Subject: Small stepper motor for our dosing instruments

Hello,

We build bench-top dosing instruments and need a NEMA 8 two-phase stepper motor, 1.8 degrees a step, to turn a small pinion. We would take 50,000 a year and can pay about 10 dollars each.

Our bracket and pinion are fixed. The face is 20 mm square, with four M2 threads on a 16 mm square; our screws enter 2.5 mm. The pilot is 15 mm (0 to -0.03) and 1.5 mm high. The shaft is round, 4 mm (0 to -0.013), and reaches 14.5 mm from the face. Behind the face we have 45 mm for the motor; the plug and its wires have their own room beyond that. The body must stay within the 20 mm square, except on the connector's side, where the motor may measure 25 mm across. Please stay under 90 g, since the motor rides on a moving arm.

Our driver gives 0.6 A a phase from 24 V, through two H-bridges, and is set up for 6.5 ohm a phase, within 10%. We need 19.6 mN m of holding torque with both phases on, and speeds up to 1,000 rpm. The motor may hold for hours. It is bolted to an aluminium plate of at least 100 x 100 x 3 mm, in dry indoor air from -20 to 50 °C. The winding should meet insulation class B (130 °C).

We test shaft play with 450 g (4.4 N) sideways at the shaft's tip. A push or pull of 3 N along the shaft must not shift it, or the pinion chatters.

The harness ends in a four-way PHR-4 plug with 2 mm pitch. Our fitters push it in from the rear and pull it out again at service, so the wiring inside must not suffer from that.

Regards,
Head of instrument design

# The design

## What the numbers ask

- A turn has 200 steps. At 1,000 rpm that is 3,333 steps a second, and the flux alternates at 50 × 1,000 / 60 = 833 Hz, so the iron must be thin sheet.
- Holding heat: 2 × 0.6² × 6.5 = 4.7 W with cool copper, and more as it warms, for hours, in a 20 mm body.
- Side load: the bearing centres lie 2.7 mm behind the face and 32.05 mm apart, so the tip is 17.2 mm ahead of the front one. That bearing carries 4.4 × 49.25 / 32.05 = 6.8 N.

## Getting 1.8 degrees inside 20 mm

| Choice | Options | Verdict |
|---|---|---|
| Principle | Multipole magnet rotor | 100 poles round even a 20 mm circle are 0.63 mm wide each; too fine to magnetise well |
| | Variable reluctance | Torque ignores the current's sign, so two H-bridges lose half their states |
| | **Hybrid** | 50 punched teeth and one plain ring magnet |
| Centring the caps | Tie screws | 2.3 mm holes on 2 mm screws allow 0.15 mm of shift, more than the air gap |
| | Rim round the stack | Stands outside the 20 mm square |
| | **Spigot in the bore** | Centres on the surface that matters |
| End play | Spring washer alone | Lengths vary by ±0.26 mm; the washer has 0.3 mm from free to flat |
| | **Washer on a picked shim** | Holds the washer's height within 0.05 mm |
| Caps | Milled from bar | Deep wells to cut out of 100,000 caps a year, against a 10 dollar motor |
| | **Die-cast** | Only fits, faces and holes are machined |

Eight poles stand 45 degrees apart, which is 6.25 rotor teeth. Each pole is therefore a quarter tooth out of step with the next, and alternate poles form the two phases. Five teeth a pole leave a slot mouth of 1.28 mm. Six would leave 0.6 mm, no more than the winding needle itself.

## Torque and winding

The rotor is 10.88 mm across in an 11 mm bore, a gap of 0.06 mm. Two cores of 28 sheets (9.8 mm each) sit on either side of a 3 mm neodymium ring, half a tooth out of step.

Estimated holding torque is 24 mN m, and 20 with the widest gap and loosest stack, against 19.6 needed. At worst that is about 1 mN m per millimetre of core, so the cores can't be shortened. A magnet 20 K warmer has about 2% less flux, which uses up this margin. The stator stack is 75 sheets of 0.35 mm, 26.25 mm in all.

Each pole carries 39 turns of 0.18 mm copper. Four poles with a mean turn of 63.3 mm need 9.9 m: 0.0172 × 9.9 / 0.0254 = 6.7 ohm.

At 1,000 rpm an estimated 4.4 mH takes 2π × 833 × 0.0044 × 0.6 = 14 V. The resistance takes 4 V, or 6 V at 127 °C, which leaves at least 4 V of the 24 V for a back-EMF of about 0.024 / (√2 × 0.6) × 105 = 3 V.

## Keeping 0.06 mm open

Spigot and bearing pocket are turned in one holding, the bore is honed in the finished stack, and the rotor is ground between the shaft's centres. With every fit, run-out, warm pocket and magnetic pull at its worst and to one side, the rotor stands 0.053 mm off centre in a gap of at least 0.055 mm. As a root of squares it is 0.018 mm.

## Rotor and shaft

The shaft is non-magnetic stainless steel, since a magnetic one would short the ring magnet it passes through. Both cores are pressed over 4.08 mm knurl crests up to a 3.05 mm collar. The magnet is 0.05 mm shorter than the collar, so the press never loads it. Pins in the press set the cores 90 degrees apart, which is 12.5 teeth. Resin fills the tooth gaps and surrounds the magnet.

In bending, the shaft sees 4.4 × 17.2 / 6.28 = 12 MPa at the front bearing. The 3.9 mm groove ahead of it sees 34 MPa with a notch factor of 3; 303 yields at about 200.

The bearings are shielded 684s, 4 x 9 x 4 mm. The wave washer behind the rear one presses the rotor forward with 26 N/mm × 0.2 mm = 5.2 N, and 3.9 N at the shim's limit.

## From coil ends to plug

The needle winder wraps the four coil ends round pins in the rear insulator. A ring-shaped board drops over these pins and carries the connector, so no loose leads need handling. Two ears of the board lie under ledges in the rear cap, which catch it if the plug is pulled too hard.

The ledges stand 0.2 mm off the ears, so that board and casting may vary. With the ledges alone, every pull would lift the board by that much, and the solder joints would feel the movement and might break. Adhesive in this space would have less than 1 mm² to hold on each ear. Heat-resistant epoxy that sets hard therefore joins the ends of the connector's housing to the rear cap's cheeks, over 3.6 x 2.5 mm on each side. A pull of 20 N loads it with 20 / 18 = 1.1 MPa in shear, and the board can't rise, as the housing stands on it.

## Pieces at 50,000 a year

| Piece | Material | Process and what it asks |
|---|---|---|
| Front and rear cap | Aluminium A380 | Die-cast, painted, machined; 1 to 2 degrees of draft, 0.4 mm of stock |
| Stator and rotor sheets | Electrical steel M270-35A | Progressive dies; half-sheared interlocks, pierced through in end sheets |
| Shaft | Stainless 303 | Turned from 4.5 mm bar, knurled, ground; grooves for run-out |
| Insulators | PA6 | Moulded; 0.6 mm walls |
| Slot liners | PET film, 0.2 mm | Die-cut, folded hot |
| Spacers | PBT-GF30 | Moulded |
| Terminal board | FR4, 0.8 mm | Etched, drilled, routed |
| Bearings, magnet, resin, adhesive, wire, washer, shim, terminal pins, connector, M2 x 35 screws | – | Bought |

## Building it upward

1. Stack the stator, face it, paint its outside and hone the bore.
2. Fit front insulator, liners and rear insulator; wind; solder on the board with its connector.
3. Press the rotor together, fill and grind it, then add spacers and bearings.
4. Lay the rear cap mouth up. Add shim and washer, put adhesive on the ends of the connector's housing, then add wound stator, rotor and front cap.
5. Tighten four screws from the rear before the adhesive sets, then magnetise. An uncharged rotor gathers no swarf in grinding.

Taking out the four screws opens the motor at the front, while the rear cap stays glued to the wound stator; it should then be magnetised again. In service it is replaced whole.

## Check against the brief

| Target | Verdict |
|---|---|
| Face, pilot, shaft, threads | Pilot (0 to -0.027) and shaft (3.987 to 3.992 mm) met; 3.05 mm of thread is free for the 2.5 needed, but tolerances of screw, caps and stack can take 0.85, so the tie screws must be ordered 35.2 mm long at most |
| 45 mm behind the face | Met, 40.9 mm over the connector |
| 20 mm square, 25 mm across at the connector | Connector's side met, 22.3 mm; the square missed, as the body is nominally 20 mm, and casting tolerance, paint and the twist that the screw holes allow between the parts can take it slightly over. Before release, caps and stator sheets must be made smaller by that much, which is still to be worked out, and the torque estimated again, as the yoke gets thinner; whether the caps' 1 mm walls can then still be cast must be checked too. The model's caps and stator sheets are still the full 20 mm square |
| 90 g | Met, about 80 g |
| 1.8 degrees | Met, 360 / (4 × 50) |
| 6.5 ohm ±10% | Met, 6.7 ohm; 6.9 with the thinnest wire, 0.177 mm |
| 19.6 mN m holding | To be tested; 20 at worst, by estimate, but less with a warm magnet: that loss must be worked out, and cores and stator lengthened to make it up |
| 1,000 rpm | To be tested; the voltage suffices |
| Class B at 50 °C | To be tested; estimated 127 °C on the plate |
| -20 °C | To be tested |
| 4.4 N at the tip | Strength met, 34 of 200 MPa; running clearance to be tested; the play is still to be worked out, and its limit asked of the buyer |
| 3 N along the shaft | To be tested; 3.9 N at the shim's limit, before the washer's own spread, which its order must keep under 0.9 N |
| PHR-4 plug from the rear | Fit met by a JST B4B-PH-K header; push and pull to be tested, with the connector's housing glued to the rear cap; its temperature must be worked out, as it bears 85 °C |
| 10 dollars | Not costed, quotes are needed; dies, castings, mouldings and standard bearings serve it |

Weak spots, which stay open:

- **Air gap.** The side load bows the shaft by about 0.002 mm more, which uses up the worst-case clearance. Measured parts must show that the errors don't all add up, or the fits must be made closer.
- **Heat.** Only 3 K is left below 130 °C, and the PA6 insulators need an ageing test there. If either fails, the buyer must be asked for less current at rest, or another plastic used. In free air the winding would rise about 120 K, so the driver would have to halve the current at rest.
- **Plug.** The adhesive holds on PA66 and on paint, which both grip less well than bare metal, so it needs a test of repeated pulls, warm as well. If it lets go, the board can lift 0.2 mm and the solder joints may break. The adhesive also means that the rear cap no longer comes off the stator.
- **Dust.** The shaft has no seal, only the bearing shields. Whether dust reaches it is a question for the buyer.

design.py (build123d, millimetres) builds the pieces and their assembly, and ends with product, the parts list, where each made piece names the folder of its shop programs. Its other words: bodies: what moves as one, the first standing still; joins: how the copies of a body hold; joints: a tree, each at 0 in the pose drawn; flexible: thin and springy; cables: drawn only; order: each copy with the way it comes from, and how far; show: about six seconds of the product at work; stands: false if it is held, hung or bolted down; mounted: what a wall, door or bench holds; in_place: wound, tied or threaded where it sits; yearly: how many are made in a year; spec: the ratings, loads, sizes and flows of such a product; drives: what moves each axis; tools: tool points with their payload; tolerances: datums, sizes and fits that matter, by piece. Part 1 of 2:

FILE: design.py
"""NEMA 8 two-phase hybrid stepper motor: 1.8 degrees a step, 0.6 A and 6.5 ohm a phase, body 40 long."""
import functools
import math

from build123d import *


# Frame and mounting face (NEMA 8)
FRAME = 20
CORNER_R = 2
HOLE_PITCH = 16
PILOT_D = 15
PILOT_H = 1.5
PILOT_CHAMFER = 0.3
RELIEF_R = 0.5  # shallow round relief at the pilot's root
RELIEF_DEPTH = 0.2
RECESS_D = 8.6  # in the pilot's end
RECESS_DEPTH = 0.5
RECESS_SLOPE = 0.2
SHAFT_HOLE_D = 5  # at the rear too
FRONT_L = 5.6
REAR_L = 8.2

# Tie screws, M2 pan head to JIS B 1111
SCREW_D = 2
SCREW_PITCH = 0.4
SCREW_L = 35  # engages 2.5 and leaves 3 of thread free at the mounting face
SCREW_HEAD_D = 3.5
SCREW_HEAD_H = 1.3
SCREW_HEAD_R = 0.7
SCREW_POINT = 0.25  # chamfer
CROSS = (2, 0.8, 0.5, 1)  # the recess: across its mouth and its floor, width of a wing, depth
SCREW_HOLE_D = 2.3
THREAD_MOUTH_D = 2.4

# Laminations
SHEET = 0.35
STATOR_SHEETS = 75
CORE_SHEETS = 28
STACK_BAND = 0.05  # plus or minus: stacks are counted to height in the die; the stator, and the rotor over both cores, are then faced
LOCK_D = 1  # half-sheared interlocks
LOCK_H = 0.2
LOCK_GRIP = 0.02  # the die's button, which sizes the peg, is this much wider than the punch, which sizes the pit
STATOR_LOCK = (8.6, 5.4)  # one on each side of every corner hole
ROTOR_LOCKS = 4
ROTOR_LOCK_R = 3.6
INDEX_D = 1  # two holes through each core, between the interlocks, for the taper pins of the press that clock it
CORE_TURN = 90  # the pins of the press's ram stand square to those of its nest: 12.5 teeth, within 0.3 degrees
NOTCH_AT = 2.8  # marks a sheet's lie in the strip; every second sheet is stacked turned half round
NOTCH_W = 0.7
NOTCH_DEPTH = 0.2

# Magnetic circuit: 73 microweber from the magnet; with both phases at 0.6 A, 24 mN m, and 20 at least; about 4.4 mH a phase
POLES = 8
POLE_TEETH = 5
ROTOR_TEETH = 50
BORE_D = 11
AIR_GAP = 0.06
YOKE_IN = 8.7  # from the axis to the yoke's inner flats
STEM_W = 1.9  # the magnet's flux crowds into the sheets next to it
SHOE_BACK = 6.25  # from the axis, at the stem
SHOE_TIP = (6.1, 1.75)
TOOTH_DEPTH = 0.32
TOOTH_TIP = 2.8  # degrees of arc
TOOTH_ROOT = 3.8
MAGNET_D = 10.4
MAGNET_HOLE_D = 4.6  # sits on the shaft's collar
MAGNET_T = 3
MAGNET_PLAY = 0.05  # the collar is this much longer, so that the press never loads the magnet
MAGNET_EDGE = 0.1
RESIN_UNDER = 0.05  # the filling lies this far under the tooth tips

# Shaft, bearings and preload
SHAFT_D = 4
SHAFT_OUT = 14.5  # from the mounting face
SHAFT_CHAMFER = 0.35
CENTRE_D = 2  # mouth of the 60 degree centre holes
CENTRE_BORE = (1, 1.9)  # their pilot hole (DIN 332 A): across, and deep
SHAFT_TAIL = 0.5  # past the rear bearing
SEAT_D = SHAFT_D  # js5 under the inner rings: 0.0035 tight on average, 0.0095 at most
END_D = SHAFT_D - 0.01  # 3.987 to 3.992 on the free end, which the front bearing passes without force
SEAT_OVER = 0.1  # past the front bearing
RUN_OUT_D = 3.9  # between that seat and the free end, inside the cap
RUN_OUT_W = 0.8
COLLAR_D = 4.5  # both cores are pressed up to it
GROOVE_W = 0.7  # run-out on each side of the collar
KNURL_D = 4.08  # over the crests, which are ground to size after knurling
KNURL_LEAD_IN = 0.5  # a cone from the bearing seat up to the crests
CORE_HOLE_D = 4.02  # passes the bearing seats and is pressed on the knurl
BEARING_D = 9  # 684, 4 x 9 x 4
BEARING_W = 4
INNER_RING_D = 5.6
OUTER_RING_T = 0.7
RING_EDGE = 0.15
SHIELD_DEPTH = 0.3
BALL_D = 1.3
SPACER_L = 2.7
SPACER_D = 5.8
SPACER_HOLE_D = 4.1
SPACER_LEAD_IN = 0.2
WAVE_OD = 8.8  # three waves, 26 N/mm
WAVE_ID = 6.4
WAVE_T = 0.1
WAVE_HIGH = 0.2  # working height: 5.2 N, 860 MPa
WAVE_FREE = 0.4  # pushed flat, which stops the rotor after 0.1, it bears 7.8 N and 1300 MPa, and springs back
SHIM_T = 0.4  # 0.1 to 0.9 in steps of 0.05, picked from the gauged stack, rotor and pockets: the washer stands within 0.05

# Caps
DRAFT_OUT = 1
DRAFT_IN = 2
STOCK = 0.4  # on the castings' turned faces
CAST_R = 0.8
WELL_IN = 8.95  # from the axis to the flats of the well for the coil ends
WELL_CORNER_R = 1.3
LINK_WAY = 9.3  # to the front well's slanted flats, which leave room for the links between coils
LOBES_W = 12  # over the rear well's lobes round the terminal pins
FRONT_WELL = 3.4  # depth
REAR_WELL = 4.6
HUB_D = 11.5
SPIGOT_D = BORE_D - 0.005  # centres the cap in the stator bore
SPIGOT_L = 1.2
SPIGOT_RELIEF = 0.15  # keeps the hub off the pole tips
POCKET_D = BEARING_D  # H6, so that the outer rings slide
RING_RELIEF_D = 7  # clears the inner ring
RING_RELIEF = 0.3
LEAD_IN = 0.3
HEAD_SEAT = 6.2  # from the stack to the screw heads
HEAD_ROOM = 5.3  # from the middle to the corner reliefs
HEAD_ROOM_R = 1.9
REAR_EDGE_R = 0.5
CHEEK_IN = 5.25  # from the middle
CHEEK_OUT = 6.25
CHEEK_TO = 12.3  # from the axis
CHEEK_LEAN = 3  # degrees at their tips, where the die's halves shut on each other
CHEEK_R = 0.4
PLUG_WAY = 7.1  # from the axis to the floor of the connector's slot
EAR_ROOM = 0.35  # round the board's ears
EAR_LIFT = 0.2  # from the ears to the ledges, which catch the board if the connector's adhesive lets go
LEDGE_R = 0.3

# Insulators and winding
WALL = 0.6
SLOT_PLAY = 0.05  # from the insulators to the iron
LINER_T = 0.2
LINER_R = 0.2
LINER_LIP = 2.05  # from the pole's middle
LINER_PROUD = 0.25  # its ears stand out of the stack, under the saddles and flanges
LINER_PLAY = 0.1  # at each end
TONGUE_L = 1.5  # the outer wall runs on into each slot, and locates the insulator on the yoke and the stems
TONGUE_LEAD_IN = 0.3
FLANGE_H = 2.2
FLANGE_W = 4.2
FLANGE_R = 6  # from the axis to its hollow face, clear of the caps' hubs
SADDLE_H = 0.7
SADDLE_R = 0.3
NEEDLE_LANE = 1  # free between the flanges and out to the wall, for a winding needle of 0.6
HOOK_AT = 2.5  # from the middle of each slanted wall of the front insulator
HOOK_W = 0.8
HOOK_H = 0.7
HOOK_R = 0.25
COIL_IN = 6.5  # from the axis
WIRE_D = 0.2  # over the enamel, on 0.18 of copper
TURNS = 39  # a pole: 9.9 m and 6.7 ohm a phase
COIL_BUILD = 1.35  # wound at random, the turns fill 65% of the coil's section
COIL_SLOPE = 0.85  # toward the shoe the layers fall away over this length, beside the needle's lane
TERMINAL_AT = (8.65, 2.1)  # along a pole and across it
TERMINAL_D = 0.5
TERMINAL_GRIP = 0.04
TERMINAL_L = 3
TERMINAL_POINT = 0.15
TERMINAL_FOOT = 0.5  # from the stack to the pin
BOSS_D = 1.4
BOSS_H = 1.5  # above it the wire is wrapped three times round the pin
WRAP_ROOM = 0.8  # from the pin to where the wall rises again

# Terminal board, holder and connector (JST B4B-PH-K, mates with a PHR-4 housing)
HOLDER_W = 9.8
HOLDER_TO = 11.6  # from the axis
RIM_FROM = 9.3  # clear of the board's ears
BOARD_T = 0.8
BOARD_PLAY = 0.1
BOARD_IN_R = 6.15
BOARD_OUT = 8.65  # from the axis to the flats of its ring, which covers the coil ends
BOARD_CORNER_R = 0.5
LOBE_R = 1  # round the terminal pins
EARS = (6, 8.7)  # from the axis
EARS_W = 11.4  # over both, and over the lobes
ADHESIVE = (3.6, 2.5)  # between each end of the connector and its cheek: length and height, clear of the slits
BOARD_HOLE_D = 0.7  # plated, for the terminal pins
PLUG_PINS = 4
PLUG_PITCH = 2
PLUG_W = 9.9
PLUG_H = 6
PLUG_BACK = 2.8  # from the pins to the closed wall
PLUG_FRONT = 1.7  # from the pins to the keyed wall
PLUG_WALL = 0.55
PLUG_FLOOR = 1.6
PLUG_ROW = 9.5  # from the axis
PLUG_WINDOW = 5
PLUG_SLIT = 1
PLUG_PIN = 0.5
PLUG_PIN_H = 5.2
PLUG_SHOULDER = 0.3
PLUG_TAIL = 1.5  # clipped after soldering
PLUG_HOLE_D = 0.75

# Worked out
RELIEF_PATH = PILOT_D / 2 + RELIEF_R + 0.02
POLE_ANGLE = 360 / POLES
TOOTH_ANGLE = 360 / ROTOR_TEETH
ROTOR_D = BORE_D - 2 * AIR_GAP
STACK_L = STATOR_SHEETS * SHEET
CORE_L = CORE_SHEETS * SHEET
COLLAR_L = MAGNET_T + MAGNET_PLAY
ROTOR_L = 2 * CORE_L + COLLAR_L
STACK_BACK = -FRONT_L - STACK_L  # places along the shaft, from the mounting face
MIDDLE = -FRONT_L - STACK_L / 2
ROTOR_BACK = MIDDLE - ROTOR_L / 2
ROTOR_FRONT = MIDDLE + ROTOR_L / 2
COLLAR_BACK = MIDDLE - COLLAR_L / 2
COLLAR_FRONT = MIDDLE + COLLAR_L / 2
SHAFT_BACK = ROTOR_BACK - SPACER_L - BEARING_W - SHAFT_TAIL
SEAT_FRONT = ROTOR_FRONT + SPACER_L + BEARING_W + SEAT_OVER
END_FROM = SEAT_FRONT + RUN_OUT_W
FRONT_POCKET = (ROTOR_L - STACK_L) / 2 + SPACER_L + BEARING_W  # from the stack to the pocket's floor
REAR_POCKET = FRONT_POCKET + WAVE_HIGH + SHIM_T
WALL_OUT = YOKE_IN - SLOT_PLAY
COIL_OUT = WALL_OUT - WALL
SADDLE_W = STEM_W + 2 * LINER_T
NECK_H = LINER_PROUD + LINER_PLAY
LINER_L = STACK_L + 2 * LINER_PROUD
LINER_EAR = COIL_OUT - SLOT_PLAY  # from the axis; beyond it the liner is cut back for the tongues
LINER_NOTCH = LINER_PROUD + TONGUE_L + LINER_PLAY
TERMINALS = {"A+": (7, -1), "A-": (5, -1), "B+": (1, 1), "B-": (3, 1)}  # the pole behind which each pin stands, and on which side
TAB_W = HOLDER_W - 2 * (WALL + BOARD_PLAY)
TAB_TO = HOLDER_TO - WALL - BOARD_PLAY
STATOR_LOCKS = [(sx * x, sy * y) for x, y in (STATOR_LOCK, STATOR_LOCK[::-1]) for sx in (1, -1) for sy in (1, -1)]
PLUG_PLACES = [(k - (PLUG_PINS - 1) / 2) * PLUG_PITCH for k in range(PLUG_PINS)]
ON_BASE = (Align.CENTER, Align.CENTER, Align.MIN)


def tan(degrees):
    return math.tan(math.radians(degrees))


def polar(r, degrees):
    return r * math.cos(math.radians(degrees)), r * math.sin(math.radians(degrees))


def turned(point, degrees):
    c, s = polar(1, degrees)
    return point[0] * c - point[1] * s, point[0] * s + point[1] * c


def across_slot(half):
    """Points on the side of the pole at +x, then their mirror images on the next pole's side."""
    return half + [turned((x, -y), POLE_ANGLE) for x, y in reversed(half)]


def on_terminal(name):
    pole, side = TERMINALS[name]
    return turned((TERMINAL_AT[0], side * TERMINAL_AT[1]), pole * POLE_ANGLE)


def octagon(to_flat, corner=0, to_slant=None):
    with BuildSketch(mode=Mode.PRIVATE) as sketch:
        slant = to_slant or to_flat
        Rectangle(2 * to_flat, 2 * to_flat)
        Rectangle(2 * slant, 2 * slant, rotation=POLE_ANGLE, mode=Mode.INTERSECT)
        if corner:
            fillet(sketch.vertices(), corner)
    return sketch.sketch


def lobed_octagon(to_flat, across, corner):
    """Its three flats away from the connector are widened into lobes for the terminal pins."""
    with BuildSketch(mode=Mode.PRIVATE) as sketch:
        add(octagon(to_flat))
        RectangleRounded(across, 2 * to_flat, corner)
        RectangleRounded(to_flat, across, corner, align=(Align.MAX, Align.CENTER))
    return sketch.sketch


def sharp_corners(sketch):
    """The vertices at which two edges don't run on smoothly."""
    edges = sketch.face().outer_wire().order_edges()
    kinks = [a @ 1 for a, b in zip(edges, edges[1:] + edges[:1]) if (a % 1).dot(b % 0) < 0.999]
    return [v for v in sketch.vertices() if any((Vector(v) - kink).length < 0.001 for kink in kinks)]


def section(points):
    """Half of a turned shape, as (radius, z), ready to revolve about z."""
    with BuildSketch(Plane.XZ, mode=Mode.PRIVATE) as sketch:
        Polygon(*points, align=None)
    return sketch.sketch


# ---------------------------------------------------------------- laminations

def tooth_gap(middle, tip_r, root_r):
    """The four corners of the gap between two teeth."""
    mouth, floor = (TOOTH_ANGLE - TOOTH_TIP) / 2, (TOOTH_ANGLE - TOOTH_ROOT) / 2
    return [polar(tip_r, middle - mouth), polar(root_r, middle - floor), polar(root_r, middle + floor), polar(tip_r, middle + mouth)]


def slot_corners():
    """One winding slot, from the bore between two pole shoes out to the yoke."""
    edge = (POLE_TEETH - 1) / 2 * TOOTH_ANGLE + TOOTH_TIP / 2
    half = [polar(BORE_D / 2 - 0.3, edge), polar(BORE_D / 2, edge), SHOE_TIP, (SHOE_BACK, STEM_W / 2), (YOKE_IN, STEM_W / 2)]
    points = across_slot(half)
    return points[:5] + [(YOKE_IN, YOKE_IN * tan(POLE_ANGLE / 2))] + points[5:]


def notch_corners():
    return [(FRAME / 2, NOTCH_AT - NOTCH_W / 2), (FRAME / 2 - NOTCH_DEPTH, NOTCH_AT - NOTCH_W / 4),
            (FRAME / 2 - NOTCH_DEPTH, NOTCH_AT + NOTCH_W / 4), (FRAME / 2, NOTCH_AT + NOTCH_W / 2)]


@functools.cache
def stator_outline():
    with BuildSketch(mode=Mode.PRIVATE) as outline:
        RectangleRounded(FRAME, FRAME, CORNER_R)
        Polygon(*notch_corners(), align=None, mode=Mode.SUBTRACT)
        with GridLocations(HOLE_PITCH, HOLE_PITCH, 2, 2):
            Circle(SCREW_HOLE_D / 2, mode=Mode.SUBTRACT)
        Circle(BORE_D / 2, mode=Mode.SUBTRACT)
        with PolarLocations(0, POLES):
            Polygon(*slot_corners(), align=None, mode=Mode.SUBTRACT)
            for k in range(POLE_TEETH - 1):
                Polygon(*tooth_gap((k + 1 - POLE_TEETH / 2) * TOOTH_ANGLE, BORE_D / 2, BORE_D / 2 + TOOTH_DEPTH), align=None, mode=Mode.SUBTRACT)
    return outline.sketch


@functools.cache
def rotor_outline():
    with BuildSketch(mode=Mode.PRIVATE) as outline:
        with BuildLine():
            for k in range(ROTOR_TEETH):
                middle = k * TOOTH_ANGLE
                CenterArc((0, 0), ROTOR_D / 2, middle - TOOTH_TIP / 2, TOOTH_TIP)
                Polyline(*tooth_gap(middle + TOOTH_ANGLE / 2, ROTOR_D / 2, ROTOR_D / 2 - TOOTH_DEPTH))
        make_face()
        Circle(CORE_HOLE_D / 2, mode=Mode.SUBTRACT)
        with Locations(*INDEX_PLACES):
            Circle(INDEX_D / 2, mode=Mode.SUBTRACT)
    return outline.sketch


INDEX_PLACES = [(ROTOR_LOCK_R, 0), (-ROTOR_LOCK_R, 0)]
ROTOR_LOCK_PLACES = [polar(ROTOR_LOCK_R, (k + 0.5) * 360 / ROTOR_LOCKS) for k in range(ROTOR_LOCKS)]


def lamination(outline, locks, end):
    """A sheet with half-sheared pegs above and pits below; an end sheet has holes for the last pegs."""
    with BuildPart() as sheet:
        extrude(outline, amount=SHEET)
        with Locations(*locks):
            Cylinder(LOCK_D / 2, SHEET if end else LOCK_H, align=ON_BASE, mode=Mode.SUBTRACT)
            if not end:
                with Locations((0, 0, SHEET)):
                    Cylinder((LOCK_D + LOCK_GRIP) / 2, LOCK_H, align=ON_BASE)
    return sheet.part


def make_stator_lamination():
    return lamination(stator_outline(), STATOR_LOCKS, end=False)


def make_stator_end_lamination():
    return lamination(stator_outline(), STATOR_LOCKS, end=True)


def make_rotor_lamination():
    return lamination(rotor_outline(), ROTOR_LOCK_PLACES, end=False)


def make_rotor_end_lamination():
    return lamination(rotor_outline(), ROTOR_LOCK_PLACES, end=True)


# ---------------------------------------------------------------- end caps: z = 0 on the stack, +z away from it

def rear_well_plan():
    with BuildSketch(mode=Mode.PRIVATE) as plan:
        add(lobed_octagon(WELL_IN, LOBES_W, WELL_CORNER_R))
        fillet([v for v in sharp_corners(plan) if v.X < WELL_IN - CAST_R], CAST_R)
        fillet(sharp_corners(plan), WELL_CORNER_R)
    return plan.sketch


def coil_well(plan, depth, pocket):
    """What the die's core forms: the well round the bearing hub, and the cored pocket in the hub."""
    tip, lean = -SPIGOT_L - STOCK, tan(DRAFT_IN)
    with BuildPart(mode=Mode.PRIVATE) as well:
        with BuildSketch(Plane.XY.offset(tip)):
            add(plan)
        extrude(amount=depth - tip)
        draft(well.faces().filter_by(Plane.XY, reverse=True), Plane.XY, DRAFT_IN)
        revolve(section([(0, tip), (HUB_D / 2 + tip * lean, tip), (HUB_D / 2 + depth * lean, depth), (0, depth)]), Axis.Z, mode=Mode.SUBTRACT)
        fillet(well.edges().group_by(Axis.Z)[-1], CAST_R)
    mouth, floor = POCKET_D / 2 - STOCK + 0.1, pocket - STOCK
    with BuildPart(mode=Mode.PRIVATE) as cored:
        revolve(section([(0, tip), (mouth, tip), (mouth - (floor - tip) * lean, floor), (0, floor)]), Axis.Z)
        fillet(cored.edges().group_by(Axis.Z)[-1].filter_by(GeomType.CIRCLE), CAST_R)
    return [well.part, cored.part]


def casting(outside, hollows):
    with BuildPart() as cast:
        add(outside)
        with Locations((0, 0, -SPIGOT_L - STOCK)):
            Cylinder(HUB_D / 2 + 0.5, SPIGOT_L, align=ON_BASE)
        add(hollows, mode=Mode.SUBTRACT)
    return cast.part


def seat_cuts(pocket):
    """What the lathe takes off in one holding: the seat with its spigot, and the bearing pocket."""
    low, spigot, bore = -SPIGOT_L - 1, SPIGOT_D / 2, POCKET_D / 2
    return section([(0, low), (FRAME, low), (FRAME, 0), (HUB_D / 2 + 1, 0), (HUB_D / 2 + 0.3, SPIGOT_RELIEF), (spigot, SPIGOT_RELIEF),
                    (spigot, LEAD_IN - SPIGOT_L), (spigot - LEAD_IN / 2, -SPIGOT_L),
                    (bore + LEAD_IN, -SPIGOT_L), (bore, LEAD_IN - SPIGOT_L), (bore, pocket), (RING_RELIEF_D / 2, pocket),
                    (RING_RELIEF_D / 2, pocket + RING_RELIEF), (SHAFT_HOLE_D / 2, pocket + RING_RELIEF), (SHAFT_HOLE_D / 2, FRAME), (0, FRAME)])


@functools.cache
def front_outside():
    face, top, boss = FRONT_L + STOCK, FRONT_L + PILOT_H, PILOT_D / 2 + STOCK
    with BuildPart(mode=Mode.PRIVATE) as body:
        with BuildSketch(Plane.XY.offset(-STOCK)):
            RectangleRounded(FRAME, FRAME, CORNER_R)
        extrude(amount=face + STOCK, taper=DRAFT_OUT)
        revolve(section([(0, face), (boss + 0.1, face), (boss, top), (RECESS_D / 2, top),
                         (RECESS_D / 2 - RECESS_SLOPE, top - RECESS_DEPTH), (0, top - RECESS_DEPTH)]), Axis.Z)
    return body.part


def front_casting():
    return casting(front_outside(), coil_well(octagon(WELL_IN, WELL_CORNER_R, LINK_WAY), FRONT_WELL, FRONT_POCKET))


def make_front_cap():
    top, pilot = FRONT_L + PILOT_H, PILOT_D / 2
    with BuildPart() as cap:
        add(front_casting())
        revolve(seat_cuts(FRONT_POCKET), Axis.Z, mode=Mode.SUBTRACT)
        # mounting face, pilot and relief
        revolve(section([(FRAME, FRONT_L), (FRAME, top), (pilot - PILOT_CHAMFER, top), (pilot, top - PILOT_CHAMFER), (pilot, FRONT_L)]), Axis.Z, mode=Mode.SUBTRACT)
        with Locations((0, 0, FRONT_L - RELIEF_DEPTH + RELIEF_R)):
            Torus(RELIEF_PATH, RELIEF_R, mode=Mode.SUBTRACT)
        # M2 right through: mounting screws from the front, tie screws from the rear
        with Locations((0, 0, FRONT_L)), GridLocations(HOLE_PITCH, HOLE_PITCH, 2, 2):
            CounterSinkHole(SCREW_D / 2, THREAD_MOUTH_D / 2, counter_sink_angle=90)
    return cap.part


@functools.cache
def rear_outside():
    with BuildSketch(Plane.XY.offset(-STOCK), mode=Mode.PRIVATE) as plan:
        RectangleRounded(FRAME, FRAME, CORNER_R)
        Rectangle(CHEEK_TO - 1, 2 * CHEEK_OUT, align=(Align.MIN, Align.CENTER))
        fillet([v for v in plan.vertices() if abs(v.X - FRAME / 2) + abs(abs(v.Y) - CHEEK_OUT) < 0.01], CHEEK_R)
    with BuildSketch(Plane.XY.offset(-STOCK), mode=Mode.PRIVATE) as cross:  # what stands between the screw heads
        Rectangle(2 * HEAD_ROOM, FRAME)
        Rectangle(FRAME / 2, 2 * HEAD_ROOM, align=(Align.MAX, Align.CENTER))
        Rectangle(CHEEK_TO + 1, 2 * CHEEK_OUT, align=(Align.MIN, Align.CENTER))
        fillet([v for v in cross.vertices() if max(abs(v.X), abs(v.Y)) < FRAME / 2 - 1], HEAD_ROOM_R)
        fillet([v for v in cross.vertices() if abs(max(abs(v.X), abs(v.Y)) - FRAME / 2) < 0.01], CAST_R + 0.1)
    with BuildPart(mode=Mode.PRIVATE) as body:
        extrude(cross.sketch, amount=REAR_L + STOCK, taper=DRAFT_OUT)
        split(bisect_by=Plane(origin=(CHEEK_TO, 0, -STOCK), z_dir=(1, 0, tan(CHEEK_LEAN))), keep=Keep.BOTTOM)
        fillet([e for e in body.edges() if e.center().X > CHEEK_TO - 1 and e.bounding_box().size.Z > HEAD_SEAT], REAR_EDGE_R + 0.1)
        fillet(body.edges().group_by(Axis.Z)[-1], REAR_EDGE_R)
        extrude(plan.sketch, amount=HEAD_SEAT + STOCK, taper=DRAFT_OUT)
    return body.part


def plug_way():
    """The way for holder and connector, between the cheeks."""
    with BuildPart(mode=Mode.PRIVATE) as way:
        with BuildSketch(Plane.XY.offset(-STOCK)):
            with Locations((PLUG_WAY, 0)):
                RectangleRounded(FRAME / 2, 2 * CHEEK_IN, CHEEK_R, align=(Align.MIN, Align.CENTER))
        extrude(amount=REAR_L + 2 * STOCK, taper=DRAFT_OUT)
    return way.part


def ear_room():
    """Its floor forms a ledge over each ear of the board."""
    with BuildPart(mode=Mode.PRIVATE) as room:
        with BuildSketch(Plane.XY.offset(-STOCK)):
            with Locations((EARS[0], 0)):
                RectangleRounded(EARS[1] - EARS[0] + EAR_ROOM, EARS_W + 2 * EAR_ROOM, 2 * LEDGE_R, align=(Align.MIN, Align.CENTER))
        extrude(amount=STOCK + FLANGE_H + BOARD_T + EAR_LIFT, taper=DRAFT_IN)
        fillet(room.edges().group_by(Axis.Z)[-1], LEDGE_R)
    return room.part


def rear_casting():
    return casting(rear_outside(), coil_well(rear_well_plan(), REAR_WELL, REAR_POCKET) + [plug_way(), ear_room()])


def make_rear_cap():
    with BuildPart() as cap:
        add(rear_casting())
        revolve(seat_cuts(REAR_POCKET), Axis.Z, mode=Mode.SUBTRACT)
        with Locations((0, 0, HEAD_SEAT)), GridLocations(HOLE_PITCH, HOLE_PITCH, 2, 2):
            Hole(SCREW_HOLE_D / 2)
    return cap.part


# ---------------------------------------------------------------- insulation and winding: z = 0 on the stack's end

def make_slot_liner():
    """Folded film that springs open against the two poles and the yoke of one slot."""
    def face(inset, radius):
        points = across_slot([(SHOE_BACK + inset, LINER_LIP), (SHOE_BACK + inset, STEM_W / 2 + inset), (YOKE_IN - inset, STEM_W / 2 + inset)])
        points.insert(3, (YOKE_IN - inset, (YOKE_IN - inset) * tan(POLE_ANGLE / 2)))
        return points, radius
    with BuildPart() as liner:
        with BuildSketch():
            with BuildLine():
                faces = [face(0, LINER_R + LINER_T), face(LINER_T, LINER_R)]
                for points, radius in faces:
                    FilletPolyline(*points, radius=radius)
                for end in (0, -1):
                    Line(faces[0][0][end], faces[1][0][end])
            make_face()
        extrude(amount=LINER_L, dir=(0, 0, 1))
        with BuildSketch(Plane.XY, Plane.XY.offset(LINER_L - LINER_NOTCH)):  # cut back for the insulators' tongues
            Circle(FRAME / 2)
            add(octagon(LINER_EAR), mode=Mode.SUBTRACT)
        extrude(amount=LINER_NOTCH, mode=Mode.SUBTRACT)
    return liner.part


@functools.cache
def bobbin():
    """Eight coil formers in one ring; nothing stands in the slots between the bore and the outer wall."""
    outward = (Align.MIN, Align.CENTER, Align.MIN)
    with BuildPart(mode=Mode.PRIVATE) as former:
        with Locations((COIL_IN, 0, NECK_H)):  # the saddle that the wire turns over
            Box(COIL_OUT - COIL_IN, SADDLE_W, SADDLE_H - NECK_H, align=outward)
        fillet(former.edges().filter_by(Axis.X).group_by(Axis.Z)[-1], SADDLE_R)
        with Locations((BORE_D / 2, 0)):  # its neck stands on the stem, between the liners' ears
            Box(COIL_OUT - BORE_D / 2, STEM_W - 2 * SLOT_PLAY, NECK_H, align=outward)
        with BuildSketch(Plane.YZ.offset(BORE_D / 2)) as flange:
            with Locations((0, NECK_H)):
                Rectangle(FLANGE_W, FLANGE_H - NECK_H, align=(Align.CENTER, Align.MIN))
            fillet(flange.vertices().group_by(Axis.Y)[-1], WALL)
        extrude(amount=COIL_IN - BORE_D / 2)
        Cylinder(FLANGE_R, FLANGE_H, align=ON_BASE, mode=Mode.SUBTRACT)
        with Locations(Rot(0, 0, POLE_ANGLE / 2), Rot(0, 0, -POLE_ANGLE / 2)):
            Box(COIL_OUT, NEEDLE_LANE, FLANGE_H, align=outward, mode=Mode.SUBTRACT)
    with BuildPart(mode=Mode.PRIVATE) as ring:
        with BuildSketch():  # tongues
            add(octagon(WALL_OUT))
            with PolarLocations(0, POLES):
                Rectangle(FRAME, STEM_W + 2 * SLOT_PLAY, align=(Align.MIN, Align.CENTER), mode=Mode.SUBTRACT)
        extrude(amount=-TONGUE_L)
        chamfer(ring.edges().group_by(Axis.Z)[0], TONGUE_LEAD_IN)
        extrude(octagon(WALL_OUT), amount=FLANGE_H)
        extrude(octagon(COIL_OUT), amount=FLANGE_H, both=True, mode=Mode.SUBTRACT)
        with PolarLocations(0, POLES):
            add(former.part)
    return ring.part


def make_front_insulator():
    with BuildPart() as insulator:
        add(bobbin())
        with BuildSketch(Plane.XY.offset(FLANGE_H)):  # hooks that hold the links between coils out on the wall
            with PolarLocations(COIL_OUT + WALL / 2, POLES // 2, POLE_ANGLE), Locations((0, HOOK_AT), (0, -HOOK_AT)):
                RectangleRounded(WALL, HOOK_W, HOOK_R)
        extrude(amount=HOOK_H)
    return insulator.part


def make_rear_insulator():
    with BuildPart() as insulator:
        add(bobbin())
        # holder: a tray under the board, with room for the connector's tails, and a rim round the board's tab
        with BuildSketch():
            Rectangle(HOLDER_TO, HOLDER_W, align=(Align.MIN, Align.CENTER))
            add(octagon(COIL_OUT), mode=Mode.SUBTRACT)
        extrude(amount=FLANGE_H)
        with Locations((RIM_FROM, 0, FLANGE_H)):
            Box(HOLDER_TO - RIM_FROM, HOLDER_W, BOARD_T, align=(Align.MIN, Align.CENTER, Align.MIN))
        with Locations((WALL_OUT, 0, WALL)):
            Box(HOLDER_TO - WALL - WALL_OUT, HOLDER_W - 2 * WALL, FLANGE_H + BOARD_T, align=(Align.MIN, Align.CENTER, Align.MIN), mode=Mode.SUBTRACT)
        # a boss for each terminal pin, and above it a gap in the wall for the wire's wraps
        with BuildSketch():
            with Locations(*[on_terminal(name) for name in TERMINALS]):
                Circle(BOSS_D / 2)
            add(octagon(COIL_OUT), mode=Mode.SUBTRACT)
        extrude(amount=BOSS_H)
        gap_from, gap_to = TERMINAL_AT[1] - WRAP_ROOM, COIL_OUT * tan(POLE_ANGLE / 2)
        with Locations(*[Rot(0, 0, pole * POLE_ANGLE) * Pos(COIL_OUT, side * (gap_from + gap_to) / 2, BOSS_H) for pole, side in TERMINALS.values()]):
            Box(2 * WALL, gap_to - gap_from, FLANGE_H, align=(Align.MIN, Align.CENTER, Align.MIN), mode=Mode.SUBTRACT)
        with Locations(*[(*on_terminal(name), BOSS_H) for name in TERMINALS]):
            Hole((TERMINAL_D - TERMINAL_GRIP) / 2, BOSS_H - TERMINAL_FOOT)
    return insulator.part


def make_terminal_pin():
    with BuildPart() as pin:
        Cylinder(TERMINAL_D / 2, TERMINAL_L, align=ON_BASE)
        chamfer(pin.edges().filter_by(GeomType.CIRCLE), TERMINAL_POINT)
    return pin.part


def make_coil():
    """The turns round one pole, drawn as their envelope with the outer layer's ridges: z along the pole, x along the stack."""
    inner, ridge, width = SADDLE_W / 2, WIRE_D / 4, COIL_OUT - COIL_IN
    crest, fold = inner + COIL_BUILD, SHOE_BACK + LINER_T + LINER_R - COIL_IN
    ridges = [(crest - ridge * (k % 2 == 0), width - k * WIRE_D / 2) for k in range(round(2 * (width - COIL_SLOPE) / WIRE_D), -1, -1)]
    with BuildPart() as coil:
        with BuildSketch(Plane.YZ):
            Polygon((inner, fold), (inner + fold, 0), (LINER_LIP, 0), *ridges, (inner, width), align=None)
        with BuildSketch(mode=Mode.PRIVATE) as former:
            RectangleRounded(STACK_L + 2 * SADDLE_H, SADDLE_W, SADDLE_R)
        sweep(path=former.wire(), is_frenet=True)
    return coil.part


# ---------------------------------------------------------------- terminal board and connector

@functools.cache
def board_outline():
    with BuildSketch(mode=Mode.PRIVATE) as outline:
        add(lobed_octagon(BOARD_OUT, EARS_W, LOBE_R))
        with Locations((PLUG_ROW - PLUG_FRONT, 0)):
            Rectangle(TAB_TO - PLUG_ROW + PLUG_FRONT, TAB_W, align=(Align.MIN, Align.CENTER))
        with Locations((sum(EARS) / 2, 0)):
            Rectangle(EARS[1] - EARS[0], EARS_W)
        fillet([v for v in sharp_corners(outline) if v.X < TAB_TO - BOARD_PLAY], BOARD_CORNER_R)
        Circle(BOARD_IN_R, mode=Mode.SUBTRACT)
    return outline.sketch


def make_terminal_board():
    with BuildPart() as board:
        extrude(board_outline(), amount=BOARD_T)
        with Locations(*[on_terminal(name) for name in TERMINALS]):
            Hole(BOARD_HOLE_D / 2)
        with Locations(*[(PLUG_ROW, y) for y in PLUG_PLACES]):
            Hole(PLUG_HOLE_D / 2)
    return board.part


def make_connector_adhesive():
    """Fills the space between one end of the connector and its cheek: z = 0 is level with the ledges."""
    length, height = ADHESIVE
    end, level, lean = PLUG_W / 2, STOCK + FLANGE_H + BOARD_T + EAR_LIFT, tan(DRAFT_OUT)
    with BuildPart() as adhesive:
        with BuildSketch(Plane.YZ):
            Polygon((end, 0), (CHEEK_IN - level * lean, 0), (CHEEK_IN - (level + height) * lean, height), (end, height), align=None)
        extrude(amount=length / 2, both=True)
    return adhesive.part


def make_connector_pin():
    with BuildPart() as pin:
        with Locations((0, 0, -PLUG_TAIL)):
            Box(PLUG_PIN, PLUG_PIN, PLUG_TAIL + PLUG_PIN_H, align=ON_BASE)
        chamfer(pin.edges().group_by(Axis.Z)[-1], PLUG_SHOULDER / 2)
        with Locations((0, 0, PLUG_FLOOR)):  # shoulder on the housing's floor
            Box(PLUG_PIN, 2 * PLUG_PIN, PLUG_SHOULDER, align=ON_BASE)
    return pin.part


def make_connector_housing():
    depth = PLUG_FRONT + PLUG_BACK
    with BuildPart() as housing:
        with Locations((depth / 2 - PLUG_FRONT, 0)):
            Box(depth, PLUG_W, PLUG_H, align=ON_BASE)
            with Locations((0, 0, PLUG_FLOOR)):
                Box(depth - 2 * PLUG_WALL, PLUG_W - 2 * PLUG_WALL, PLUG_H, align=ON_BASE, mode=Mode.SUBTRACT)
        with Locations((-PLUG_FRONT, 0, PLUG_FLOOR)):  # window for the plug's keys
            Box(3 * PLUG_WALL, PLUG_WINDOW, PLUG_H, align=ON_BASE, mode=Mode.SUBTRACT)
        with Locations((0, 0, PLUG_H / 2)):  # slits in the end walls
            Box(PLUG_SLIT, PLUG_W, PLUG_H, align=ON_BASE, mode=Mode.SUBTRACT)
        with Locations(*[(0, y) for y in PLUG_PLACES]):
            Box(PLUG_PIN, PLUG_PIN, PLUG_FLOOR, align=ON_BASE, mode=Mode.SUBTRACT)
    return housing.part


# ---------------------------------------------------------------- rotor

def make_shaft():
    """z = 0 lies in the mounting face."""
    r, seat, knurl, groove, collar, c = END_D / 2, SEAT_D / 2, KNURL_D / 2, RUN_OUT_D / 2, COLLAR_D / 2, SHAFT_CHAMFER
    with BuildPart() as shaft:
        revolve(section([(0, SHAFT_BACK), (seat - c, SHAFT_BACK), (seat, SHAFT_BACK + c), (seat, ROTOR_BACK - KNURL_LEAD_IN),
                         (knurl, ROTOR_BACK), (knurl, COLLAR_BACK - GROOVE_W), (groove, COLLAR_BACK - GROOVE_W), (groove, COLLAR_BACK),
                         (collar, COLLAR_BACK), (collar, COLLAR_FRONT),
                         (groove, COLLAR_FRONT), (groove, COLLAR_FRONT + GROOVE_W), (knurl, COLLAR_FRONT + GROOVE_W), (knurl, ROTOR_FRONT),
                         (seat, ROTOR_FRONT + KNURL_LEAD_IN), (seat, SEAT_FRONT), (groove, SEAT_FRONT), (groove, END_FROM), (r, END_FROM),
                         (r, SHAFT_OUT - c), (r - c, SHAFT_OUT), (0, SHAFT_OUT)]), Axis.Z)
        bore, depth = CENTRE_BORE[0] / 2, CENTRE_BORE[1]
        for end, inward in ((SHAFT_BACK, 1), (SHAFT_OUT, -1)):  # centre holes
            hole = [(0, 0), (CENTRE_D / 2, 0), (bore, (CENTRE_D / 2 - bore) / tan(30)), (bore, depth - bore / tan(59)), (0, depth)]
            revolve(section([(x, end + inward * z) for x, z in hole]), Axis.Z, mode=Mode.SUBTRACT)
    return shaft.part


def make_magnet():
    with BuildPart() as magnet:
        Cylinder(MAGNET_D / 2, MAGNET_T, align=ON_BASE)
        Hole(MAGNET_HOLE_D / 2)
        chamfer(magnet.edges().filter_by(GeomType.CIRCLE), MAGNET_EDGE)
    return magnet.part


def make_rotor_filling():
    """Resin in the tooth gaps of both cores and round the magnet."""
    teeth = Face(rotor_outline().face().outer_wire())
    with BuildPart() as resin:
        Cylinder(ROTOR_D / 2 - RESIN_UNDER, ROTOR_L, align=ON_BASE)
        extrude(teeth, amount=CORE_L, dir=(0, 0, 1), mode=Mode.SUBTRACT)
        with Locations((0, 0, CORE_L)):
            Cylinder(MAGNET_D / 2, COLLAR_L, align=ON_BASE, mode=Mode.SUBTRACT)
        extrude(Location((0, 0, CORE_L + COLLAR_L), CORE_TURN) * teeth, amount=CORE_L, dir=(0, 0, 1), mode=Mode.SUBTRACT)
    return resin.part


def make_spacer():
    with BuildPart() as spacer:
        Cylinder(SPACER_D / 2, SPACER_L, align=ON_BASE)
        Hole(SPACER_HOLE_D / 2)
        chamfer(spacer.edges().filter_by(GeomType.CIRCLE).sort_by(SortBy.RADIUS)[:2], SPACER_LEAD_IN)
    return spacer.part


def make_bearing_inner_ring():
    with BuildPart() as ring:
        Cylinder(INNER_RING_D / 2, BEARING_W, align=ON_BASE)
        Hole(SHAFT_D / 2)
        with Locations((0, 0, BEARING_W / 2)):
            Torus((SHAFT_D + BEARING_D) / 4, BALL_D / 2 + 0.01, mode=Mode.SUBTRACT)  # raceway
    return ring.part


def make_bearing_outer_ring():
    """With its shields and the track of its balls."""
    r, inner, land, edge, shield = BEARING_D / 2, INNER_RING_D / 2 + 0.05, BEARING_D / 2 - OUTER_RING_T, RING_EDGE, SHIELD_DEPTH
    with BuildPart() as ring:
        revolve(section([(inner, shield), (land, shield), (land, 0), (r - edge, 0), (r, edge), (r, BEARING_W - edge), (r - edge, BEARING_W),
                         (land, BEARING_W), (land, BEARING_W - shield), (inner, BEARING_W - shield)]), Axis.Z)
        with Locations((0, 0, BEARING_W / 2)):
            Torus((SHAFT_D + BEARING_D) / 4, BALL_D / 2)
    return ring.part


def make_wave_washer():
    wave = (WAVE_HIGH - WAVE_T) / 2
    rims = [Edge.make_spline([(*polar(d / 2, a), wave + polar(wave, 3 * a)[0]) for a in range(0, 360, 10)], periodic=True) for d in (WAVE_ID, WAVE_OD)]
    with BuildPart() as washer:
        extrude(Face.make_surface_from_curves(*rims), amount=WAVE_T, dir=(0, 0, 1))
    return washer.part


def make_shim():
    with BuildPart() as shim:
        Cylinder(WAVE_OD / 2, SHIM_T, align=ON_BASE)
        Hole(WAVE_ID / 2)
    return shim.part


def make_tie_screw():
    mouth, floor, wing, depth = CROSS
    with BuildPart() as screw:
        Cylinder(SCREW_HEAD_D / 2, SCREW_HEAD_H, align=ON_BASE)
        fillet(screw.edges().sort_by(Axis.Z)[-1], SCREW_HEAD_R)
        with Locations((0, 0, -SCREW_L)):
            Cylinder(SCREW_D / 2, SCREW_L, align=ON_BASE)
        chamfer(screw.edges().sort_by(Axis.Z)[0], SCREW_POINT)
        for plane in (Plane.XZ, Plane.YZ):  # cross recess
            with BuildSketch(plane):
                Polygon((-floor / 2, SCREW_HEAD_H - depth), (floor / 2, SCREW_HEAD_H - depth), (mouth / 2, SCREW_HEAD_H), (-mouth / 2, SCREW_HEAD_H), align=None)
            extrude(amount=wing / 2, both=True, mode=Mode.SUBTRACT)
    return screw.part


# ---------------------------------------------------------------- places: the motor lies on a side, the shaft toward -y, the connector toward -x

MOTOR = Location(Plane(origin=(0, 0, FRAME / 2), x_dir=(-1, 0, 0), z_dir=(0, -1, 0)))
FRONT = MOTOR * Pos(0, 0, -FRONT_L)
REAR = MOTOR * Pos(0, 0, STACK_BACK) * Rot(180, 0, 0)
PLUG = REAR * Pos(PLUG_ROW, 0, FLANGE_H + BOARD_T)
BEARINGS = (ROTOR_FRONT + SPACER_L, ROTOR_BACK - SPACER_L - BEARING_W)
CORES = ((ROTOR_BACK, 0), (COLLAR_FRONT, CORE_TURN))  # the teeth of one core face the gaps of the other


def on_axis(z, angle=0):
    return MOTOR * Pos(0, 0, z) * Rot(0, 0, angle)


def on_pole(k):
    return REAR * Rot(0, 0, k * POLE_ANGLE) * Pos(COIL_IN, 0, -STACK_L / 2) * Rot(0, 90, 0)

if __name__ == "__main__":
    stator_sheet, rotor_sheet, rotor_end = make_stator_lamination(), make_rotor_lamination(), make_rotor_end_lamination()
    coil, liner, spacer, screw, pin = make_coil(), make_slot_liner(), make_spacer(), make_tie_screw(), make_connector_pin()
    inner_ring, outer_ring, terminal = make_bearing_inner_ring(), make_bearing_outer_ring(), make_terminal_pin()
    adhesive = make_connector_adhesive()
    assembly = Compound(children=[
        FRONT * make_front_cap(),  # Front cap-1
        REAR * make_rear_cap(),  # Rear cap-1
        *[on_axis(STACK_BACK + k * SHEET, 180 * (k % 2)) * stator_sheet for k in range(STATOR_SHEETS - 1)],  # Stator lamination
        on_axis(-FRONT_L - SHEET, 180 * ((STATOR_SHEETS - 1) % 2)) * make_stator_end_lamination(),  # Stator end lamination-1
        *[on_axis(MIDDLE - LINER_L / 2, k * POLE_ANGLE) * liner for k in range(POLES)],  # Slot liner
        FRONT * make_front_insulator(),  # Front insulator-1
        REAR * make_rear_insulator(),  # Rear insulator-1
        *[REAR * Pos(*on_terminal(name), TERMINAL_FOOT) * terminal for name in TERMINALS],  # Terminal pin
        *[on_pole(k) * coil for k in range(POLES)],  # Coil
        REAR * Pos(0, 0, FLANGE_H) * make_terminal_board(),  # Terminal board-1
        *[PLUG * Pos((PLUG_BACK - PLUG_FRONT) / 2, 0, EAR_LIFT) * Rot(0, 0, a) * adhesive for a in (0, 180)],  # Connector adhesive
        PLUG * make_connector_housing(),  # Connector housing-1
        *[PLUG * Pos(0, y) * pin for y in PLUG_PLACES],  # Connector pin
        MOTOR * make_shaft(),  # Shaft-1
        *[on_axis(z + k * SHEET, a) * rotor_sheet for z, a in CORES for k in range(CORE_SHEETS - 1)],  # Rotor lamination
        *[on_axis(z + CORE_L - SHEET, a) * rotor_end for z, a in CORES],  # Rotor end lamination
        on_axis(COLLAR_BACK) * make_magnet(),  # Magnet-1
        on_axis(ROTOR_BACK) * make_rotor_filling(),  # Rotor filling-1
        *[on_axis(z) * spacer for z in (ROTOR_FRONT, ROTOR_BACK - SPACER_L)],  # Spacer
        *[on_axis(z) * inner_ring for z in BEARINGS],  # Bearing inner ring
        *[on_axis(z) * outer_ring for z in BEARINGS],  # Bearing outer ring
        REAR * Pos(0, 0, FRONT_POCKET) * make_wave_washer(),  # Wave washer-1
        REAR * Pos(0, 0, REAR_POCKET - SHIM_T) * make_shim(),  # Shim-1
        *[REAR * Pos(0, 0, HEAD_SEAT) * place * screw for place in GridLocations(HOLE_PITCH, HOLE_PITCH, 2, 2)],  # Tie screw
    ])

STEEL = "electrical steel M270-35A"
STATOR = [f"Stator lamination-{k}" for k in range(1, STATOR_SHEETS)] + ["Stator end lamination-1"]
CORE_STACKS = [[f"Rotor lamination-{n * (CORE_SHEETS - 1) + k}" for k in range(1, CORE_SHEETS)] + [f"Rotor end lamination-{n + 1}"] for n in range(2)]
COILS = [f"Coil-{k + 1}" for k in range(POLES)]
PINS = [f"Connector pin-{k + 1}" for k in range(PLUG_PINS)]
TERMINAL_PINS = [f"Terminal pin-{k + 1}" for k in range(len(TERMINALS))]
OVER_GROOVE = round(GROOVE_W / SHEET)  # sheets next to the collar, which only their interlocks hold
AHEAD, BEHIND = [0, -1, 0], [0, 1, 0]
CONNECTOR = "JST B4B-PH-K connector header, 4 pins, 2 mm pitch, 100 V 2 A"


def put(copies, way, travel):
    return {"put": copies if isinstance(copies, list) else [copies], "from": way, "travel": travel}


def stacked(sheets):
    return [{"put": sheets[:1]}] + [put(sheet, AHEAD, 1) for sheet in sheets[1:]]


def wire(*places):
    """Magnet wire through places (pole, along it, across it, height behind the stack)."""
    points = [(REAR * Pos(*turned((x, y), pole * POLE_ANGLE), z)).position for pole, x, y, z in places]
    legs = [(b - a, (b - a).length) for a, b in zip(points, points[1:])]
    inner = [(u * (q / p) + v * (p / q)).normalized() for (u, p), (v, q) in zip(legs, legs[1:])]
    ways = [legs[0][0], *inner, 2 * legs[-1][0].normalized() - inner[-1]]
    return {"d": WIRE_D, "finish": "copper",
            "through": [["stator", [round(v, 3) for v in p], [round(v, 3) for v in w.normalized()]] for p, w in zip(points, ways)]}


COIL_TOP = SADDLE_H + COIL_BUILD - WIRE_D / 2
COIL_MIDDLE = (COIL_IN + COIL_OUT) / 2
WRAP_H = BOSS_H + WIRE_D
BEHIND_HOOK = WALL_OUT + 0.75 * WIRE_D
LINK_B, LINK_A = FLANGE_H + 0.75 * WIRE_D, FLANGE_H + 2 * WIRE_D  # heights at which the two phases pass the hooks


def lead(name, coil):
    """From a terminal pin to its coil, close along the outer wall."""
    pole, side = TERMINALS[name]
    x, y = TERMINAL_AT
    start = pole, x - TERMINAL_D / 2, side * y, WRAP_H
    if coil == pole:
        return wire(start, (pole, COIL_OUT, side * (y - 2 * WIRE_D), WRAP_H), (pole, COIL_OUT - 2 * WIRE_D, side * (y - 4 * WIRE_D), WRAP_H))
    start = pole, x, side * (y + TERMINAL_D / 2), WRAP_H
    return wire(start, (coil, COIL_OUT - WIRE_D, -side * HOOK_AT, WRAP_H), (coil, COIL_OUT - WIRE_D, -side * (y - 4 * WIRE_D), WRAP_H))


def link(coil, way, half):
    """At the front, from a coil to the next but one: the places given, then their mirror images."""
    places = [(coil + way * step, x, way * y, z) for step, x, y, z in half]
    places += [(coil + way * (2 - step), x, -way * y, z) for step, x, y, z in reversed(half)]
    return wire(*[(pole, x, y, -STACK_L - z) for pole, x, y, z in places])


def link_a(coil):
    """Behind both hooks of the pole between."""
    return link(coil, 1, [(0, COIL_MIDDLE, WIRE_D, COIL_TOP), (0, COIL_OUT - WIRE_D, HOOK_AT / 2, LINK_A - WIRE_D), (0, COIL_OUT + WIRE_D, HOOK_AT, LINK_A),
                          (1, WALL_OUT, -HOOK_AT - HOOK_W, LINK_A), (1, BEHIND_HOOK, -HOOK_AT, LINK_A), (1, BEHIND_HOOK, HOOK_W - HOOK_AT, LINK_A)])


def link_b(coil):
    """Round one hook of each coil's own pole, and along the wall between."""
    return link(coil, -1, [(0, COIL_MIDDLE, WIRE_D, COIL_TOP), (0, COIL_OUT, HOOK_AT / 3, LINK_B), (0, BEHIND_HOOK, HOOK_AT, LINK_B),
                           (1, COIL_OUT + WALL / 2, -HOOK_AT, LINK_B)])


CAP_DATUMS = [[0, FRAME / 2 - 0.5, 0], [0, SPIGOT_D / 2, -SPIGOT_L / 2]]
SEATS = [[0, SEAT_D / 2, z + BEARING_W / 2] for z in BEARINGS]


def cap_fits(pocket):
    return [{"at": CAP_DATUMS[1], "size": "js6"}, {"at": [0, POCKET_D / 2, pocket / 2], "size": "H6", "position": 0.01, "ra": 0.8},
            {"at": [0, (POCKET_D + RING_RELIEF_D) / 4, pocket], "place": 0.03}]


product = {
    "name": "NEMA 8 hybrid stepper motor",
    "yearly": 50000,
    "pieces": {
        # Painted before they are machined: the mounting face, the pilot's rim and the seats are bright. One finish a piece
        "Front cap": {"folder": "front_cap", "material": "aluminium A380", "finish": "black paint"},
        "Rear cap": {"folder": "rear_cap", "material": "aluminium A380", "finish": "black paint"},
        # Only the outside of the finished stack is painted, not each sheet
        "Stator lamination": {"folder": "stator_lamination", "material": STEEL, "finish": "black paint"},
        "Stator end lamination": {"folder": "stator_end_lamination", "material": STEEL, "finish": "black paint"},
        "Rotor lamination": {"folder": "rotor_lamination", "material": STEEL, "finish": "bright steel"},
        "Rotor end lamination": {"folder": "rotor_end_lamination", "material": STEEL, "finish": "bright steel"},
        "Front insulator": {"folder": "front_insulator", "material": "PA6", "finish": "white plastic"},
        "Rear insulator": {"folder": "rear_insulator", "material": "PA6", "finish": "white plastic"},
        "Slot liner": {"folder": "slot_liner", "material": "PET", "finish": "white plastic", "flexible": True},
        "Terminal pin": {"bought": f"bobbin terminal pin {TERMINAL_D} x {TERMINAL_L}, tinned phosphor bronze", "material": "phosphor bronze", "finish": "tin", "grams": 0.005},
        "Coil": {"bought": f"enamelled copper magnet wire 0.18 mm, class B, 2.5 m wound in place as a coil of {TURNS} turns, 0.6 A, 0.6 W",
                 "material": "copper", "finish": "copper", "grams": 0.57},
        "Terminal board": {"folder": "terminal_board", "material": "FR4", "finish": "green plastic"},
        "Connector adhesive": {"bought": "heat-resistant epoxy adhesive that sets hard", "material": "epoxy resin", "finish": "black plastic", "grams": 0.002},
        "Shaft": {"folder": "shaft", "material": "stainless steel 303", "finish": "stainless steel"},
        "Spacer": {"folder": "spacer", "material": "PBT-GF30", "finish": "black plastic"},
        "Connector housing": {"bought": CONNECTOR, "material": "PA66", "finish": "white plastic", "grams": 0.16},
        "Connector pin": {"bought": CONNECTOR, "material": "brass", "finish": "tin", "grams": 0.014},
        # Cut to order, and charged in the closed motor so that the rotor is ground without gathering swarf.
        "Magnet": {"bought": f"ring magnet {MAGNET_D} x {MAGNET_HOLE_D} x {MAGNET_T}, magnetised along, neodymium N38SH", "material": "neodymium magnet", "finish": "nickel", "grams": 1.53},
        "Rotor filling": {"bought": "epoxy potting resin", "material": "epoxy resin", "finish": "#3fae8f plastic", "grams": 0.17},
        # Ordered as 684ZZ, class P6, radial clearance MC4 (0.008 to 0.013), of which the seat takes 0.003 on average and 0.007 at most.
        "Bearing inner ring": {"bought": "BEARING 684"},
        "Bearing outer ring": {"bought": "BEARING 684"},
        "Wave washer": {"bought": f"wave spring washer for bearing 684, {WAVE_OD} x {WAVE_ID} x {WAVE_T}, free height {WAVE_FREE}, 5.2 N at {WAVE_HIGH}",
                        "material": "spring steel", "finish": "blackened steel", "grams": 0.02, "flexible": True},
        "Shim": {"bought": f"shim ring {WAVE_ID} x {WAVE_OD} x {SHIM_T}, steel", "material": "steel", "finish": "bright steel", "grams": 0.09},
        # Tightened crosswise to 0.12 N m, 300 N each.
        "Tie screw": {"bought": f"JIS B1111 M2x{SCREW_L} pan head screw, cross recess, with thread lock", "material": "steel", "finish": "blackened steel", "grams": 0.8,
                      "threads": [{"male": True, "d": SCREW_D, "pitch": SCREW_PITCH, "from": [0, 0, 0], "to": [0, 0, -SCREW_L]}]},
    },
    "bodies": {
        "stator": ["Front cap-1"],
        "rotor": ["Shaft-1", *CORE_STACKS[0], *CORE_STACKS[1], "Magnet-1", "Rotor filling-1", "Spacer-1", "Spacer-2", "Bearing inner ring-1", "Bearing inner ring-2"],
    },
    "joins": [
        *[[a, b, "press"] for stack in (STATOR, *CORE_STACKS) for a, b in zip(stack, stack[1:])],
        *[[sheet, "Shaft-1", "press"] for sheet in CORE_STACKS[0][:-OVER_GROOVE] + CORE_STACKS[1][OVER_GROOVE:]],
        ["Rotor filling-1", "Magnet-1", "glue"],  # it bonds to every sheet of the cores too
        ["Bearing inner ring-1", "Shaft-1", "press"],
        ["Bearing inner ring-2", "Shaft-1", "press"],
        *[[pin, "Rear insulator-1", "press"] for pin in TERMINAL_PINS],
        *[[pin, "Terminal board-1", "solder"] for pin in PINS + TERMINAL_PINS],
        *[[f"Connector adhesive-{k}", piece, "glue"] for k in (1, 2) for piece in ("Connector housing-1", "Rear cap-1")],
    ],
    "joints": [{"name": "shaft", "type": "hinge", "on": "stator", "moves": "rotor", "at": [0, 0, FRAME / 2], "axis": AHEAD}],
    "drives": [{"joint": "shaft", "by": [STATOR[STATOR_SHEETS // 4], CORE_STACKS[0][CORE_SHEETS // 2]], "rated": 0.0196, "peak": 0.0196, "speed": 6000}],
    # Supply: an outside chopper driver (two H-bridges on 12 to 24 V) gives 0.6 A a phase, 3.9 V at rest; the connector bears 2 A, the tracks 1.3 A.
    # Phase B, wound first: connector pin 4, terminal B+, coils 2, 8, 6, 4, terminal B-, connector pin 3.
    # Phase A: connector pin 1, terminal A+, coils 7, 1, 3, 5, terminal A-, connector pin 2.
    # The coils of a phase are wound in turn clockwise and anticlockwise. There is no brake, sensor or stop button.
    "cables": [
        lead("B+", 1), link_b(1), link_b(7), link_b(5), lead("B-", 3),
        lead("A+", 6), link_a(6), link_a(0), link_a(2), lead("A-", 4),
    ],
